**Hand-over note: steering intermediate shaft**

A car maker needs a steering intermediate shaft: the short shaft that carries the driver's torque from the steering column to the pinion of the steering gear, with a bending joint at each end. They take 100,000 a year.

**Fixed by the car**
- The bend points are 116 mm apart. This distance does not change in service, and the column slides back for fitting.
- Both bends are 30 degrees. Seen from the column, the pinion's bend plane lies 35 degrees clockwise of the column's.
- Column and pinion both end in a 5/8 inch, 36-tooth SAE J500 steering serration, 15.85 mm over the crests, which starts 30 mm from the bend point. A round groove, 10 mm wide and 12.5 mm across its root, is centred 43.5 mm from the bend point.
- The car supplies one M8 x 1.25 flange bolt (DIN 6921) per end, tightened to 25 N m. The fitter reaches both from the same side.

**Targets**
- Pinion speed within 0.95 to 1.05 of wheel speed all round the turn.
- No play or rattle in daily steering, which stays under 15 N m.
- A driver can pull 100 N m. On the bench, with the joints in line, 175 N m must not break it.
- No single failed fastening may disconnect the wheel.
- Bolts aside, each end stays within a 50 mm circle about its own axis and reaches no more than 60 mm past its bend point.
- Mass up to 900 g.
- -40 to 100 °C, with road salt and spray, and no servicing for the life of the car.
- Works cost under 30 dollars.

**The maker** is a forging, pressing and machining works. Its presses cannot hem plate thicker than 2.5 mm, and it cannot roll serrations.

# The design

## What reaches each joint

I size for 200 N m, twice what a driver can pull, which leaves some margin over the 175 N m asked. Two load cases follow.

- **Twist:** 200 N m on two opposite bearings, 15.15 mm from the axis, is 200 / (2 × 0.01515) = 6.6 kN each. The driver's 100 N m gives 3.3 kN.
- **Side force:** a bent joint also tries to tip the shaft. At 100 N m and 30 degrees the worst case is 2 × 100 × sin 30° / 0.116 = 860 N along a bearing axis.

## A joint that bends 30 degrees without play

| Option | At the brief's limits | Verdict |
|---|---|---|
| Rubber disc | at 20 mm radius the rim moves 20 × tan 30° = 11.5 mm each way, every turn | too much for the rubber |
| Ball joint with even speed | bends far enough, but needs ground tracks and a boot | too dear |
| Cross on plain bushes | 0.03 mm of clearance at 15 mm is 0.11 degrees of play per axis | rattles |
| Cross on preloaded needles | no clearance, little drag | chosen |

The distance between bend points is constant, so a sliding section would add only cost and play. The shaft is rigid.

## Keeping wheel and pinion in step

One cross joint at 30 degrees runs between 0.87 and 1.15 of the input speed. The second cancels this if the bends are equal and both inner yokes lie in their bend planes at the same moment. The planes are 35 degrees apart, so the inner yokes are fixed 35 degrees out of phase. The shaft therefore suits this car and not one with parallel column and pinion.

## Cross, needles and thrust pins

Long arms lower the bearing force, so the cross uses the room: 39.8 mm over the cup rims, in ears 43 mm across. Each trunnion is 10.02 mm in diameter. At its shoulder, 6.6 kN × 5.85 mm / 98.8 mm³ = 391 MPa. The 0.6 mm root radius raises this about 1.8 times, to 700 MPa at the surface, which a hardened case on a tough core can take.

The cups are bought: 10 x 16 x 8.5 mm, greased, with 19 needles. A seated cup measures about 10.01 mm under its needles, so they run with 0.01 mm of interference.

A nylon thrust pin in each trunnion end takes up end play. Each is squeezed by 0.04 mm, for about 400 N. Daily steering makes a side force of only 130 N, so new pins stay loaded. After creep at 100 °C each must still press with over 65 N, which isn't shown yet. A rubber lip seal on each trunnion root closes the cup.

## Holding a cup wherever the press stops

A circlip groove would fix the cup's position. With only 0.04 mm of squeeze to set, ordinary tolerances could lose the preload or double it. Instead, each cup is pressed in until its pin bears 400 N, then two stakes are punched over its edge. Their roots are 2 × 3.5 × 1.15 mm = 8 mm² and begin to shear at about 1.65 kN. Preload and side force together are at most 1.26 kN.

Each punch spreads a 0.8 mm strip of wall to 2.2 mm. That calls for a ductile steel, so all four yokes are S355 and not a stronger medium-carbon steel.

## Two kinds of yoke

**Inner yokes** carry ears and a collar, which one 6 mm plate can form. Pressing suits 200,000 a year and serves the cost aim.

**Clamp yokes** also need thick flanges for the bolt. A single 6 mm plate gives only 6 mm of M8 thread, and the works cannot hem it double. So they are forged, with 10 mm of thread. Both bolts enter from the same side, which makes the two yokes opposite hands. One symmetrical forging serves both, and only the machining differs.

The bolt's axis is 10.4 mm from the yoke's. The bolt clears the groove's root by 0.15 mm and overlaps the shaft's crests by 1.5 mm, so a loose clamp cannot slide off. At 25 N m the bolt pulls about 25 / (0.2 × 0.008) = 15.6 kN, some 90 MPa of shear in the thread, which S355 holds. The groove leaves about 12 mm of serration engaged. At 200 N m, 25.9 kN on 32 teeth of 0.5 × 12 mm is about 135 MPa.

## Joining shaft and yokes so that one crack is not the end

A weld alone fails the brief's rule on fastenings, and a serration cannot be rolled here. Each shaft end is therefore a cold-formed hexagon, 13.06 mm across flats, pressed into a 13 mm hole and then welded round the collar. The weld sees 133 MPa of shear on the collar's face at 200 N m. If it cracks, the hexagon still drives. At 100 N m its flats bear about 380 MPa and may mark.

The shaft is a solid 16 mm bar. Its skin sees 124 MPa of shear at 100 N m, and yields at 200 N m under 249 MPa. A tube with a 10 mm bore would save about 30 g, which the mass limit does not require.

## Pieces

| Piece | Count | Material | Process and what it asks |
|---|---|---|---|
| Centre shaft | 1 | C10C | cut from wire, ends extruded cold; no undercuts |
| Inner yoke | 2 | S355 | blanked, pressed, collar broached, ears bored in line; one wall thickness |
| Weld bead | 2 | bought G3Si1 wire | 4 mm leg along the shaft |
| Column and pinion yoke | 1 each | S355 | forged with 5 degrees of draft; bored, broached, drilled, tapped, slotted |
| Cross | 2 | 16MnCr5 | forged, turned, case-hardened, ground; parted through all four arms |
| Bearing cup | 8 | bought | 16 H6 seat, js5 trunnion |
| Seal | 8 | NBR | compression moulded; parting off the sealing edge |
| Thrust pin | 8 | PA6-GF30 | injection moulded; gate off the thrust face |

## Order of assembly

1. Press both inner yokes on the shaft and weld them. The hexagons set the phase, but a fixture must pick the right flats.
2. Paint the steel pieces, with fits and threads masked.
3. Fit pins and seals to each cross.
4. Tilt the cross into the inner yoke, one trunnion first. It measures 38.6 mm over its pins, so it cannot go in straight.
5. Press in two cups and stake them.
6. Tilt the clamp yoke over the free trunnions, then press and stake its cups.
7. Repeat at the other end and touch up the paint on the stakes.

## Check against the brief

| Target | Verdict |
|---|---|
| Bend points 116 mm apart | met |
| 30 degree bends | to be tested; yokes should first touch at about 41 degrees |
| Speed 0.95 to 1.05 | met: 1.00 at equal bends; a degree of error adds 0.005 in phase or 0.01 in bend |
| Serration, groove, bolts from one side | serration and bolt side met, though the two bolt heads face about 35 degrees apart; groove not shown until the tolerances of bolt hole and groove are set to fit within the 0.15 mm gap |
| No play up to 15 N m | to be tested; needle interference 0.01 mm as drawn |
| Driver's 100 N m | to be tested; small areas at the ear bores' inner edges should yield, and if the cups then loosen the ears must be thicker |
| 175 N m without fracture | to be tested by twisting to 200 N m |
| No single failure disconnects | to be tested with one weld, one bolt and one cup's stakes left out in turn |
| 50 mm circle | met: 44.5 mm |
| 60 mm past the bend point | met: 53 mm |
| 900 g | met: about 800 g, to be weighed |
| Temperature, salt, no servicing | to be tested, including creep of the pins when hot; standard NBR stiffens at about -30 °C, so the seals need a low-temperature grade |
| 30 dollars | not costed, which must be done before release; served by the pressed inner yokes, the shared forging and the bought cups |

These weak spots are still open:

- The ears have only 2 mm of wall beyond the bore at their tips, and 1 mm behind the stake there. Longer tips would use up some of the 11 degrees of spare bend, so they should grow only if staking trials crack or bulge the ears.
- At 200 N m the yokes yield well beyond the bore edges, and the needles may mark their races. An ear that cracks on the bench needs more wall.
- The needle fit holds only if the bought cups keep their bore within 0.004 mm, or are matched to the crosses by size. The supplier has yet to be asked.
- The 175 N m case is for joints in line. At full bend it would bring a side force of 1.5 kN, or 1.9 kN with the preload added in full, and the stakes begin to shear at 1.65 kN. Covering it would take wider stakes.

design.py (build123d, millimetres) builds the pieces and their assembly, and ends with product, the parts list, where each made piece names the folder of its shop programs. Its other words: bodies: what moves as one, the first standing still; joins: how the copies of a body hold; joints: a tree, each at 0 in the pose drawn; stops: copies that meet at the end of a range; order: each copy with the way it comes from, and how far; show: about six seconds of the product at work; stands: false if it is held, hung or bolted down; set: formed after fitting; part_of: the larger machine; in_place: wound, tied or threaded where it sits; yearly: how many are made in a year; spec: the ratings, loads, sizes and flows of such a product; tolerances: datums, sizes and fits that matter, by piece.

FILE: design.py
"""Steering intermediate shaft with two universal joints."""
from functools import cache
from math import asin, atan2, cos, degrees, hypot, radians, sin, tan

from build123d import *


# Layout. Yokes are built about the centre of their cross, with their axis along X.
CENTRES, AXIS_H = 116, 21.5
ROLL, PHASE = -3, 35  # the left inner yoke about the shaft, and the right one against the left
SWING = (-14, 6)  # left and right cross, about the inner yoke's ears
TILT = (4, 5)  # left and right clamp yoke, about its own ears

# Fork of every yoke
FORK_R, PLATE = 21.5, 6
EAR_W, EAR_TIP, EAR_GAP, BORE_D = 24, 10, 27, 16
PILOT_D, PILOT_Z = 16.4, 19.5  # a shallow counterbore starts each cup square
STAKE_W, STAKE_BITE, STAKE_REACH, STAKE_DEPTH = 3.5, 1, 1.2, 1.1

SHAFT_D, SHAFT_ROUND = 16, 0.25
SPIGOT_AF, SPIGOT_D, SPIGOT_L, SPIGOT_GRIP, CHAMFER = 13, 14.8, 8.5, 0.06, 0.8

# Inner yoke and its weld
BELL_AT, BELL_SLOPE, BELL_ROUND, DIE_ROLL = 22, 30, 9, 0.7
NECK_R, NECK_FILLET, NECK_END = 11, 3, 32.5
NECK_STOCK, NECK_LEAD = 1, 0.5  # the extruded collar is faced for the weld
FLARE_AT, FLARE_ANGLE, FLARE_ROUND = 20.5, 65, 7
WINDOW_AT, WINDOW_ROUND = 18.5, 5
BEAD_LEG, BEAD_R, BEAD_LAP, BEAD_ROUND = 4, 11.8, 1.5, 1.8

CLAMP_L, BARREL_R, DRAFT, END_STOCK, EDGE_R = 53, 14.5, 5, 2, 1.5
FUNNEL_FROM, FUNNEL_TO, WEB_AT, FORGED_GAP = 16, 33, 26, 26
RAMP_AT, RAMP_H, RAMP_ROUND, BELLY_TO, BELLY_ROUND = 21, 4, 5, 43, 12  # the ears' upper and lower edge, where they leave the barrel
FLANGE_AT, FLANGE_H, FLANGE_ROUND, FLANGE_BEVEL = 29, 20, 4.5, 13
SLOT_W, SLIT_W, LEDGE_Z = 7, 5, 11.5  # beside the bore, a ledge on the tapped flange narrows the slot to a slit
VALLEY_Z, VALLEY_FLOOR, VALLEY_MOUTH, VALLEY_ROUND = 12, 3.8, 8.2, 2.2  # forged between the flanges, before the slot is cut
# The car's M8 x 1.25 DIN 6921 flange bolt, which passes a groove of 12.8 or less at the root in the car's shaft
BOLT_X, BOLT_Z, BOLT_D, BOLT_PITCH, BOLT_CLEAR = 43.5, 10.4, 8, 1.25, 8.5
SPOT_D, SPOT_Y = 20, 12.5
TEETH, MAJOR_D, PITCH_D, MINOR_D, GROOVE_W, GROOVE_ANGLE, LEAD_IN = 36, 15.95, 15.42, 14.83, 0.7, 80, 0.8  # SAE J500 5/8-36 serration

# Bearing cup: a stock 10 x 16 drawn-cup needle bearing for steering joints
CUP_SPAN, CUP_L, CUP_GRIP, CUP_WALL = 39.8, 8.5, 0.03, 1.07
CUP_CORNER, RING_W, DIP_R, RING_SLOPE, DOME_SLOPE = 0.8, 0.3, 0.4, 60, 20
FREE_BORE, CUP_CLOSURE = 10.02, 0.01  # under the needles of the loose cup, and how far the 16 H6 seat in a thin ear closes it
NEEDLES, NEEDLE_D, NEEDLE_L, NEEDLE_ROOM, RIM_D, RIM_H = 19, 1.96, 5.3, 0.6, 10.6, 0.8

# Cross
HUB_R, HUB_W, ARM_D = 9.5, 14, 12
NEEDLE_GRIP, TRUNNION_END, TRUNNION_CHAMFER, ROOT_R = 0.01, 17.8, 0.4, 0.6

# Seal and thrust pin
SEAL_BORE, SEAL_RING, SEAL_H, SEAL_ROOM, LIP_R, LIP_W = 9.6, 1.5, 2.5, 2.1, 6.9, 0.3
PIN_D, PIN_DEPTH, PIN_POINT, PIN_PLAY, PIN_COLLAR, PIN_GRIP, PIN_LEAD = 4.5, 6.5, 140, 0.2, 2, 0.1, 0.5
PIN_CROWN = 0.15  # nearly the curve of the cup's floor, so that the whole tip bears
PIN_PRELOAD = 0.04  # each pair of cups is pressed in until the pins bear 400 N, and staked there

# Sizes that follow
EYE = EAR_TIP - EAR_W / 2
CUP_D, CUP_TOP = BORE_D + CUP_GRIP, CUP_SPAN / 2
CUP_MOUTH = CUP_TOP - CUP_L
SHOULDER_Z = CUP_MOUTH - SEAL_ROOM
NEEDLE_BORE = FREE_BORE - CUP_CLOSURE
TRUNNION_D, PIN_FLOOR = NEEDLE_BORE + NEEDLE_GRIP, TRUNNION_END - PIN_DEPTH
SHAFT_SHOULDER = CENTRES / 2 - NECK_END
FORK_BORE = [(-EAR_TIP - 2, FORK_R - PLATE), (FUNNEL_FROM - 1, FORK_R - PLATE), (WEB_AT + 4, MINOR_D / 2 - 0.3)]
ARMS = [Rot(90 * k, 0, 0) for k in range(4)]
ENDS = [Rot(0, 0, 180), Rot(PHASE, 0, 0)]


def polar(r, angle):
    return Vector(r * cos(radians(angle)), r * sin(radians(angle)))


def slope(angle):
    return tan(radians(angle))


def corner(sketch, x, y):
    return sketch.vertices().sort_by_distance((x, y))[0]


def hexagon(across):
    return [polar(across / 2 / cos(radians(30)), 60 * k) for k in range(6)]


def make_centre_shaft():
    with BuildPart() as spigot:
        Cylinder(SPIGOT_D / 2, SPIGOT_L, align=(Align.CENTER, Align.CENTER, Align.MIN))
        chamfer(spigot.edges().sort_by(Axis.Z)[-1], CHAMFER)
        with BuildSketch():
            Polygon(*hexagon(SPIGOT_AF + SPIGOT_GRIP), align=None)
        extrude(amount=SPIGOT_L, mode=Mode.INTERSECT)
    with BuildPart() as shaft:
        Cylinder(SHAFT_D / 2, 2 * SHAFT_SHOULDER, rotation=(0, 90, 0))
        fillet(shaft.edges().filter_by(GeomType.CIRCLE), SHAFT_ROUND)
        with Locations(*(end * Plane.YZ.offset(SHAFT_SHOULDER).location for end in ENDS)):
            add(spigot.part)
    return shaft.part


def make_weld_bead():
    """The fillet between the shaft and an inner yoke, which laps over the edge of the neck."""
    root, lap = (-NECK_END, SHAFT_D / 2), (BEAD_LAP - NECK_END, NECK_R)
    toe, crest = (-NECK_END - BEAD_LEG, SHAFT_D / 2), (-NECK_END - BEAD_LEG / 3, BEAD_R)
    with BuildPart() as bead:
        with BuildSketch() as section:
            Polygon(toe, root, (-NECK_END, NECK_R), lap, crest, align=None)
            fillet(corner(section, *crest), BEAD_ROUND)
        revolve(axis=Axis.X)
    return bead.part


def cup_seats(ears):
    """Both bores of a fork with their counterbores; ears is the plane square to them."""
    with BuildPart() as seats:
        Cylinder(PILOT_D / 2, 3 * FORK_R)
        Cylinder(PILOT_D / 2, 2 * PILOT_Z, mode=Mode.SUBTRACT)
        Cylinder(BORE_D / 2, 2 * PILOT_Z)
    return ears * seats.part


def staked(yoke, ears):
    """The yoke with two stakes over each cup; ears is the plane square to the bores."""
    floor = FORK_R - STAKE_DEPTH
    with BuildSketch(Plane.XY.offset(floor)) as punch:
        Circle(BORE_D / 2 + STAKE_BITE)
        Circle(BORE_D / 2 - STAKE_REACH, mode=Mode.SUBTRACT)
        Rectangle(2 * BORE_D, STAKE_W, mode=Mode.INTERSECT)
    with BuildPart() as lugs:  # pushed down onto the cup's rounded corner
        extrude(punch.sketch, amount=CUP_TOP - CUP_CORNER - floor)
        add(cup_form(0, CUP_MOUTH), mode=Mode.SUBTRACT)
    with BuildPart() as part:
        add(yoke)
        for side in (ears, Plane(ears.origin, ears.x_dir, -ears.z_dir)):
            add(side * lugs.part)
            extrude(side * punch.sketch, amount=STAKE_DEPTH, mode=Mode.SUBTRACT)
    return part.part


def bell(inset=0):
    """What lies within the pressed bell's outer face, or within a face that is inset from it."""
    neck_at, far = BELL_AT + (FORK_R - NECK_R) * slope(BELL_SLOPE), NECK_END + 3 * PLATE
    bends = {(-BELL_AT, FORK_R): BELL_ROUND, (-neck_at, NECK_R): NECK_FILLET}
    with BuildPart() as body:
        with BuildSketch() as section:
            Polygon((far, 0), (far, FORK_R), *bends, (-far, NECK_R), (-far, 0), align=None)
            for at, radius in bends.items():
                fillet(corner(section, *at), radius)
            mirror(about=Plane.XZ)
            if inset:
                offset(amount=-inset)
            split(bisect_by=Plane.XZ, keep=Keep.BOTTOM)
        revolve(axis=Axis.X)
    return body.part


def ear_edges(fork, across):
    """Outer edges along the ears' sides; a fillet runs on from them round the tips."""
    middles = {e: e @ 0.5 for e in fork.edges().filter_by(Axis.X)}
    return [e for e, p in middles.items() if abs(abs(p.dot(across.direction)) - EAR_W / 2) + abs(hypot(p.Y, p.Z) - FORK_R) < 0.01]


@cache
def inner_yoke_blank():
    flare_end = Vector(-FLARE_AT, EAR_W / 2) + polar(EAR_W / 2, 180 - FLARE_ANGLE)
    with BuildPart() as yoke:
        add(bell())
        add(bell(PLATE), mode=Mode.SUBTRACT)
        with BuildSketch():  # outline of the ears
            with BuildLine():
                RadiusArc((EAR_TIP, 0), (EYE, EAR_W / 2), -EAR_W / 2)
                FilletPolyline((EYE, EAR_W / 2), (-FLARE_AT, EAR_W / 2), flare_end, radius=FLARE_ROUND)
                Polyline(flare_end, (-NECK_END, flare_end.Y), (-NECK_END, 0), (EAR_TIP, 0))
            make_face()
            mirror(about=Plane.XZ)
        extrude(amount=2 * FORK_R, both=True, mode=Mode.INTERSECT)
        fillet(ear_edges(yoke, Axis.Y), DIE_ROLL)
        with BuildSketch(Plane.XZ):  # window for the other yoke's ears
            RectangleRounded(2 * WINDOW_AT, EAR_GAP, WINDOW_ROUND)
        extrude(amount=FORK_R, both=True, mode=Mode.SUBTRACT)
        with Locations(Plane.ZY.offset(NECK_END)):
            CounterSinkHole(SPIGOT_AF / 2 - 0.01, SPIGOT_AF / 2 + NECK_LEAD, NECK_END, 90)
        with BuildSketch(Plane.YZ):
            Polygon(*hexagon(SPIGOT_AF), align=None)
        extrude(amount=-NECK_END, mode=Mode.SUBTRACT)
        add(cup_seats(Plane.XY), mode=Mode.SUBTRACT)
    return yoke.part


def make_inner_yoke():
    return staked(inner_yoke_blank(), Plane.XY)


def clamp_section(x, share):
    """Outline across a clamp yoke: share 0 is barrel and flanges, 1 the round fork."""
    foot = Vector(BARREL_R, 0)
    lean = polar(FLANGE_ROUND, DRAFT)
    top = foot + Vector(-slope(DRAFT), 1) * (FLANGE_H - FLANGE_ROUND + lean.Y)
    flange = [foot, (foot + top) / 2, top, *(top - lean + polar(FLANGE_ROUND, a) for a in (45, 90))]
    a, b, c, d, e = (p + (polar(FORK_R, angle) - p) * share for p, angle in zip(flange, (0, 22, 44, 56, 68)))
    with BuildSketch(Plane.YZ.offset(x)) as section:
        with BuildLine():
            ThreePointArc(a, b, c) if share else Line(a, c)
            ThreePointArc(c, d, e)
            mirror(about=Plane.YZ)
            Line(e, (-e.X, e.Y))
            ThreePointArc(a, (0, -a.X), -a)
        make_face()
    return section.sketch


@cache
def clamp_forging():
    edge, end, far = EAR_W / 2, CLAMP_L + END_STOCK, FLANGE_H + 5
    with BuildPart() as forging:
        loft([clamp_section(FUNNEL_TO + (FUNNEL_FROM - FUNNEL_TO) * k / 6, (1 - cos(radians(30 * k))) / 2) for k in range(7)])
        extrude(clamp_section(FUNNEL_FROM, 1), amount=-2 * FUNNEL_FROM)
        extrude(clamp_section(FUNNEL_TO, 0), amount=CLAMP_L)
        with BuildSketch(Plane.XZ):  # outline from the side
            with BuildLine():
                ThreePointArc((-EYE, -edge), (-EAR_TIP, 0), (-EYE, edge))
                FilletPolyline((-EYE, edge), (RAMP_AT, edge), (FLANGE_AT - 1, edge + RAMP_H), (FLANGE_AT + 1, far), radius=RAMP_ROUND)
                Polyline((FLANGE_AT + 1, far), (end - far * slope(FLANGE_BEVEL), far), (end, 0),
                         (end - far * slope(DRAFT), -far), (BELLY_TO, -far))
                FilletPolyline((BELLY_TO, -far), (FUNNEL_FROM, -edge), (-EYE, -edge), radius=BELLY_ROUND)
            make_face()
        extrude(amount=2 * FORK_R, both=True, mode=Mode.INTERSECT)
        for up in (1, -1):  # gap between the ears, sunk from both dies
            with BuildSketch():
                SlotOverall(2 * WEB_AT, FORGED_GAP)
            extrude(amount=far, dir=(0, 0, up), taper=-DRAFT, mode=Mode.SUBTRACT)
        fillet(ear_edges(forging, Axis.Z), EDGE_R)
        with BuildSketch(Plane.YZ.offset(FUNNEL_FROM)) as valley:  # rounds the flanges' inner edges
            root, lip = (VALLEY_FLOOR / 2, VALLEY_Z), (VALLEY_MOUTH / 2, FLANGE_H + 0.2)
            Polygon((0, VALLEY_Z), root, lip, (FORK_R, lip[1]), (FORK_R, far), (0, far), align=None)
            fillet(corner(valley, *root), VALLEY_ROUND)
            fillet(corner(valley, *lip), FLANGE_ROUND)
            mirror(about=Plane.YZ)
        extrude(amount=CLAMP_L, mode=Mode.SUBTRACT)
    return forging.part


def serration():
    flank = [(d / 2, degrees((GROOVE_W - (d - PITCH_D) * slope(GROOVE_ANGLE / 2)) / d)) for d in (MINOR_D, MAJOR_D)]
    groove = [(r, -half) for r, half in flank] + flank[::-1]
    return [polar(r, 360 * (k + 0.5) / TEETH + angle) for k in range(TEETH) for r, angle in groove]


@cache
def clamp_yoke_blank(side):
    """side: the sign of y at the flange that takes the bolt's head."""
    barrel = [(CLAMP_L - LEAD_IN, MINOR_D / 2 - 0.01), (CLAMP_L, MINOR_D / 2 + LEAD_IN), (CLAMP_L, 0)]
    with BuildPart() as yoke:
        add(clamp_forging())
        split(bisect_by=Plane.YZ.offset(CLAMP_L), keep=Keep.BOTTOM)
        with BuildSketch():  # turned inside, with a lead-in for the mating shaft
            Polygon((FORK_BORE[0][0], 0), *FORK_BORE, *barrel, align=None)
        revolve(axis=Axis.X, mode=Mode.SUBTRACT)
        with BuildSketch(Plane.YZ):
            Polygon(*serration(), align=None)
        extrude(amount=CLAMP_L, mode=Mode.SUBTRACT)
        for width, floor in ((SLOT_W, LEDGE_Z), (SLIT_W, 0)):
            with BuildSketch(Plane.XY.offset(floor)), Locations((0, side * (SLOT_W - width) / 2)):
                Rectangle(3 * CLAMP_L, width)
            extrude(amount=FLANGE_H, mode=Mode.SUBTRACT)
        add(cup_seats(Plane.XZ), mode=Mode.SUBTRACT)
        for d, start, length in ((BOLT_D, 0, -FORK_R), (BOLT_CLEAR, -SLOT_W / 2, FORK_R), (SPOT_D, SPOT_Y, FORK_R)):
            with BuildSketch(Plane((BOLT_X, side * start, BOLT_Z), z_dir=(0, side, 0))):
                Circle(d / 2)
            extrude(amount=length, mode=Mode.SUBTRACT)
    return yoke.part


def make_column_yoke():
    return staked(clamp_yoke_blank(1), Plane.XZ)


def make_pinion_yoke():
    return staked(clamp_yoke_blank(-1), Plane.XZ)


def make_cross():
    r = TRUNNION_D / 2
    with BuildPart() as arm:
        with BuildSketch(Plane.XZ) as section:
            Polygon((0, 0), (ARM_D / 2, 0), (ARM_D / 2, SHOULDER_Z), (r, SHOULDER_Z), (r, TRUNNION_END), (PIN_D / 2, TRUNNION_END),
                    (PIN_D / 2, PIN_FLOOR), (0, PIN_FLOOR - PIN_D / 2 * slope(90 - PIN_POINT / 2)), align=None)
            chamfer(corner(section, r, TRUNNION_END), TRUNNION_CHAMFER)
            fillet(corner(section, r, SHOULDER_Z), ROOT_R)
        revolve(axis=Axis.Z)
    with BuildPart() as cross:
        Sphere(HUB_R, rotation=(0, 90, 0))
        Box(HUB_W, 2 * SHOULDER_Z, 2 * SHOULDER_Z, mode=Mode.INTERSECT)
        with Locations(*ARMS):
            add(arm.part)
    return cross.part


def cup_form(inset, mouth):
    """What lies above mouth within the drawn cup's outer face, or within a face that is inset from it."""
    r = CUP_D / 2
    with BuildPart() as body:
        with BuildSketch(Plane.XZ):
            with BuildLine():
                edge = CenterArc((r - CUP_CORNER, CUP_TOP - CUP_CORNER), CUP_CORNER, 0, 90)
                land = Line(edge @ 1, edge @ 1 - (RING_W, 0))
                ring = JernArc(land @ 1, land % 1, CUP_CORNER, RING_SLOPE)
                dip = JernArc(ring @ 1, ring % 1, DIP_R, -RING_SLOPE - DOME_SLOPE)
                Polyline(edge @ 0, (r, 0), (0, 0))
                mirror(about=Plane.YZ)
                TangentArc(dip @ 1, (-(dip @ 1).X, (dip @ 1).Y), tangent=dip % 1)
            make_face()
            if inset:
                offset(amount=-inset)
            with Locations((0, mouth)):
                Rectangle(CUP_D, 2 * CUP_TOP, align=Align.MIN, mode=Mode.INTERSECT)
        revolve(axis=Axis.Z)
    return body.part


def make_bearing_cup():
    """As it sits in its ear. The needles are drawn as one with the cup; in use they roll."""
    with BuildPart() as cup:
        add(cup_form(0, CUP_MOUTH))
        fillet(cup.edges().sort_by(Axis.Z)[0], RIM_H)
        add(cup_form(CUP_WALL, CUP_MOUTH + RIM_H), mode=Mode.SUBTRACT)
        Cylinder(RIM_D / 2, 2 * (CUP_MOUTH + RIM_H), mode=Mode.SUBTRACT)
        with BuildSketch(Plane.XY.offset(CUP_MOUTH + RIM_H + NEEDLE_ROOM / 2)):
            with PolarLocations((NEEDLE_BORE + NEEDLE_D) / 2, NEEDLES):
                Circle(NEEDLE_D / 2)
        extrude(amount=NEEDLE_L)
    return cup.part


def make_seal():
    """Drawn free: the bore is stretched on the trunnion, and the cup's rim bends the tapered lip back."""
    bore = SEAL_BORE / 2
    with BuildPart() as seal:
        with BuildSketch(Plane.XZ):
            Polygon((bore + ROOT_R, 0), (ARM_D / 2, 0), (ARM_D / 2, ROOT_R), (LIP_R + LIP_W, SEAL_H - LIP_W), (LIP_R, SEAL_H),
                    (bore + ROOT_R, SEAL_RING), (bore, SEAL_RING), (bore, ROOT_R), align=None)
        revolve(axis=Axis.Z)
    return seal.part


def make_thrust_pin():
    """Its collar is pressed into the trunnion; the long shank stands on the hole's floor, and is the spring that takes up the end play."""
    tip = cup_form(CUP_WALL, CUP_MOUTH).bounding_box().max.Z + PIN_PRELOAD - PIN_FLOOR
    collar, shank, foot = (PIN_D + PIN_GRIP) / 2, (PIN_D - PIN_PLAY) / 2, PIN_D / 2 - PIN_PLAY
    cone, collar_at, rim = slope(90 - PIN_POINT / 2), PIN_DEPTH - PIN_COLLAR, (foot, tip - PIN_CROWN)
    with BuildPart() as pin:
        with BuildSketch(Plane.XZ):
            with BuildLine():
                Polyline((0, tip), (0, -PIN_D / 2 * cone), (foot, -PIN_PLAY * cone), (shank, collar_at - PIN_LEAD),
                         (collar, collar_at), (collar, PIN_DEPTH), (shank, PIN_DEPTH), rim)
                TangentArc((0, tip), rim, tangent=(1, 0))
            make_face()
        revolve(axis=Axis.Z)
    return pin.part


# Places. Trunnions and cups count round each cross: the first and third lie in the inner yoke, the others in the clamp yoke.
MIDDLE = Pos(0, 0, AXIS_H) * Rot(ROLL, 0, 0)
INNERS = [MIDDLE * end * Pos(CENTRES / 2, 0, 0) for end in ENDS]
CROSSES = [place * Rot(0, 0, angle) for place, angle in zip(INNERS, SWING)]
CLAMPS = [place * Rot(0, angle, 0) for place, angle in zip(CROSSES, TILT)]
TRUNNIONS = [place * arm for place in CROSSES for arm in ARMS]
CUPS = [(INNERS, CLAMPS)[k % 2][k // 4] * ARMS[k % 4] for k in range(8)]

if __name__ == "__main__":
    inner_yoke, cross, cup = make_inner_yoke(), make_cross(), make_bearing_cup()
    bead, seal, pin = make_weld_bead(), make_seal(), make_thrust_pin()
    assembly = Compound(children=[
        MIDDLE * make_centre_shaft(),  # Centre shaft-1
        *[place * inner_yoke for place in INNERS],  # Inner yoke
        *[place * bead for place in INNERS],  # Weld bead
        *[place * cross for place in CROSSES],  # Cross
        CLAMPS[0] * make_column_yoke(),  # Column yoke-1
        CLAMPS[1] * make_pinion_yoke(),  # Pinion yoke-1
        *[place * cup for place in CUPS],  # Bearing cup
        *[place * Pos(0, 0, SHOULDER_Z) * seal for place in TRUNNIONS],  # Seal
        *[place * Pos(0, 0, PIN_FLOOR) * pin for place in TRUNNIONS],  # Thrust pin
    ])

# How it goes together and moves
SIDES, CLAMP_YOKES = ("left", "right"), ("Column yoke-1", "Pinion yoke-1")
SWING_MOST, TILT_MOST = 81.5, (64.8, 89.4)  # where yoke meets yoke; a cross that is swung further tilts less
ENTRY_PIVOT, ENTRY_ANGLE, ENTRY_PATH = (-12.8, 0, 11.8), -24.4, [(2.5, 0, -2.8), (14.7, 0, -18.9), (30, 0, 0)]
SHOW_BEND = 40
TORQUE = 200  # N m without fracture, twice what a driver can give
LEVER = CUP_MOUTH + RIM_H + (NEEDLE_ROOM + NEEDLE_L) / 2  # out to the middle of the needles
SIDE_FORCE = 860  # N along a trunnion, at 100 N m and a bend of 30 degrees


def point(place, at=(0, 0, 0)):
    return list((place * Pos(at)).position)


def way(place, direction):
    return list(Vector(point(place, direction)) - place.position)


def cups(*places):
    return [f"Bearing cup-{k + 1}" for k in places]


def cup_steps(*places):
    return [{"put": cups(k), "from": way(CUPS[k], (0, 0, 1)), "travel": 15} for k in places]


def joint_steps(j):
    """The cross, with its pins and seals, is tilted into the inner yoke, then the clamp yoke over the cross."""
    first, fork, arms = 4 * j, INNERS[j], CLAMPS[j] * Rot(0, 0, 180) * Rot(90, 0, 0)
    fitting = [{"put": [f"{name}-{k + 1}"], "from": way(TRUNNIONS[k], (0, 0, 1)), "travel": 12}
               for name in ("Thrust pin", "Seal") for k in range(first, first + 4)]
    return [
        {"group": f"{SIDES[j]} cross", "steps": [{"put": [f"Cross-{j + 1}"]}, *fitting]},
        {"put": [f"@{SIDES[j]} cross"], "path": [way(fork, move) for move in ENTRY_PATH],
         "turn": {"at": point(fork, ENTRY_PIVOT), "axis": way(fork, (0, 1, 0)), "angle": ENTRY_ANGLE}},
        *cup_steps(first, first + 2),
        {"put": [CLAMP_YOKES[j]], "path": [way(arms * Rot(0, -ENTRY_ANGLE, 0), -Vector(move)) for move in ENTRY_PATH],
         "turn": {"at": point(arms, ENTRY_PIVOT), "axis": way(arms, (0, 1, 0)), "angle": -ENTRY_ANGLE}},
        *cup_steps(first + 1, first + 3),
    ]


def running(turn):
    """The four hinges as the bent shaft runs, seen from the shaft. The two bends are equal and their planes lie PHASE apart, which evens the ratio."""
    move = {}
    for j, about in enumerate((-turn, turn)):
        out = polar(sin(radians(SHOW_BEND)), about)
        move[f"{SIDES[j]} swing"] = degrees(atan2(out.X, cos(radians(SHOW_BEND)))) - SWING[j]
        move[f"{SIDES[j]} tilt"] = -degrees(asin(out.Y)) - TILT[j]
    return move


def hinge(j, name, on, moves, place, axis, most, posed, cup):
    """One axis of a cross; the drag of its seals, pins and needles keeps it where it is left."""
    return {"name": f"{SIDES[j]} {name}", "type": "hinge", "on": on, "moves": moves, "at": point(place), "axis": way(place, axis),
            "range": [-most - posed, most - posed], "holds_by": [f"Seal-{cup}", f"Bearing cup-{cup}"]}

HINGES = [joint for j, side in enumerate(SIDES) for joint in (
    hinge(j, "swing", "shaft", f"{side} cross", INNERS[j], (0, 0, 1), SWING_MOST, SWING[j], 4 * j + 1),
    hinge(j, "tilt", f"{side} cross", f"{side} clamp", CROSSES[j], (0, 1, 0), TILT_MOST[j], TILT[j], 4 * j + 2))]

PAINT, YOKE_STEEL = "black paint", "structural steel S355"  # low in carbon: all ears are staked cold, and the inner yokes are welded
product = {
    "name": "Steering intermediate shaft",
    "yearly": 100000,
    "part_of": "car steering system",
    "stands": False,
    "pieces": {
        "Centre shaft": {"folder": "centre_shaft", "material": "cold-heading steel C10C", "finish": PAINT},
        "Inner yoke": {"folder": "inner_yoke", "material": YOKE_STEEL, "finish": PAINT, "set": True},
        "Weld bead": {"bought": "MAG filler wire ISO 14341-A G3Si1, laid as a fillet weld", "material": YOKE_STEEL, "finish": PAINT},
        "Column yoke": {"folder": "column_yoke", "material": YOKE_STEEL, "finish": PAINT, "set": True},
        "Pinion yoke": {"folder": "pinion_yoke", "material": YOKE_STEEL, "finish": PAINT, "set": True},
        "Cross": {"folder": "cross", "material": "case-hardening steel 16MnCr5", "finish": PAINT},
        "Bearing cup": {"bought": "drawn-cup needle bearing for steering joints 10 x 16 x 8.5, closed end, full complement, hardened, greased",
                        "material": "case-hardening steel 16MnCr5", "finish": PAINT},
        "Seal": {"folder": "seal", "material": "rubber NBR", "finish": "black rubber"},
        "Thrust pin": {"folder": "thrust_pin", "material": "PA6-GF30", "finish": "black plastic"},
    },
    "bodies": {
        "shaft": ["Centre shaft-1", "Inner yoke-1", "Inner yoke-2", "Weld bead-1", "Weld bead-2", *cups(0, 2, 4, 6)],
        **{f"{side} cross": [f"Cross-{j + 1}", *(f"{name}-{4 * j + k + 1}" for name in ("Seal", "Thrust pin") for k in range(4))] for j, side in enumerate(SIDES)},
        **{f"{side} clamp": [CLAMP_YOKES[j], *cups(4 * j + 1, 4 * j + 3)] for j, side in enumerate(SIDES)},
    },
    "joins": [
        # the hexagon alone still steers the car if a weld cracks
        *(["Centre shaft-1", f"Inner yoke-{j + 1}", how] for j in range(2) for how in ("press", "weld")),
        *([f"Weld bead-{j + 1}", other, "weld"] for j in range(2) for other in ("Centre shaft-1", f"Inner yoke-{j + 1}")),
        *([f"Cross-{k // 4 + 1}", f"Thrust pin-{k + 1}", "press"] for k in range(8)),
        *([CLAMP_YOKES[k // 4] if k % 2 else f"Inner yoke-{k // 4 + 1}", f"Bearing cup-{k + 1}", how] for k in range(8) for how in ("press", "stake")),
    ],
    "joints": HINGES,
    "stops": [{"joint": joint["name"], "at": end, "between": [f"Inner yoke-{k // 2 + 1}", CLAMP_YOKES[k // 2]]}
              for k, joint in enumerate(HINGES) for end in joint["range"]],
    "order": [
        {"put": ["Centre shaft-1"]},
        *({"put": [f"Inner yoke-{j + 1}"], "from": way(INNERS[j], (1, 0, 0)), "travel": 15} for j in range(2)),
        {"put": ["Weld bead-1", "Weld bead-2"], "in_place": "poured"},  # laid molten by the torch, before seals and grease are near
        *joint_steps(0), *joint_steps(1),
    ],
    "show": [
        {"move": running(0), "seconds": 0.8},
        *({"move": running(turn), "seconds": 0.19, "steady": True} for turn in range(30, 721, 30)),
        {"move": dict.fromkeys(running(0), 0), "seconds": 0.8},
    ],
    "tolerances": {  # seats and trunnions set the needles' preload
        "Cross": {"features": [{"at": point(arm, (0, 0, LEVER)), **fit} for arm in ARMS
                               for fit in ({"d": TRUNNION_D, "size": "js5", "ra": 0.4}, {"d": PIN_D, "size": "H10"})]},
        "Inner yoke": {"features": [{"at": [0, 0, z], "d": BORE_D, "size": "H6"} for z in (2 - CUP_TOP, CUP_TOP - 2)]},
        **{yoke: {"features": [{"at": [0, y, 0], "d": BORE_D, "size": "H6"} for y in (2 - CUP_TOP, CUP_TOP - 2)]} for yoke in ("Column yoke", "Pinion yoke")},
    },
    "spec": {
        "size": [230, None, None], "grams": 800, "use": "vehicle", "celsius": [-40, 100],
        "mates": [[yoke, "M8"] for yoke in CLAMP_YOKES],
        "loads": [
            {"on": "Cross-1", "newtons": round(1000 * TORQUE / (2 * LEVER)), "at": point(TRUNNIONS[0], (0, 0, LEVER)), "way": way(INNERS[0], (0, 1, 0))},
            {"on": "Cross-1", "newtons": SIDE_FORCE, "at": point(CROSSES[0]), "way": way(TRUNNIONS[0], (0, 0, 1))},
        ],
    },
}
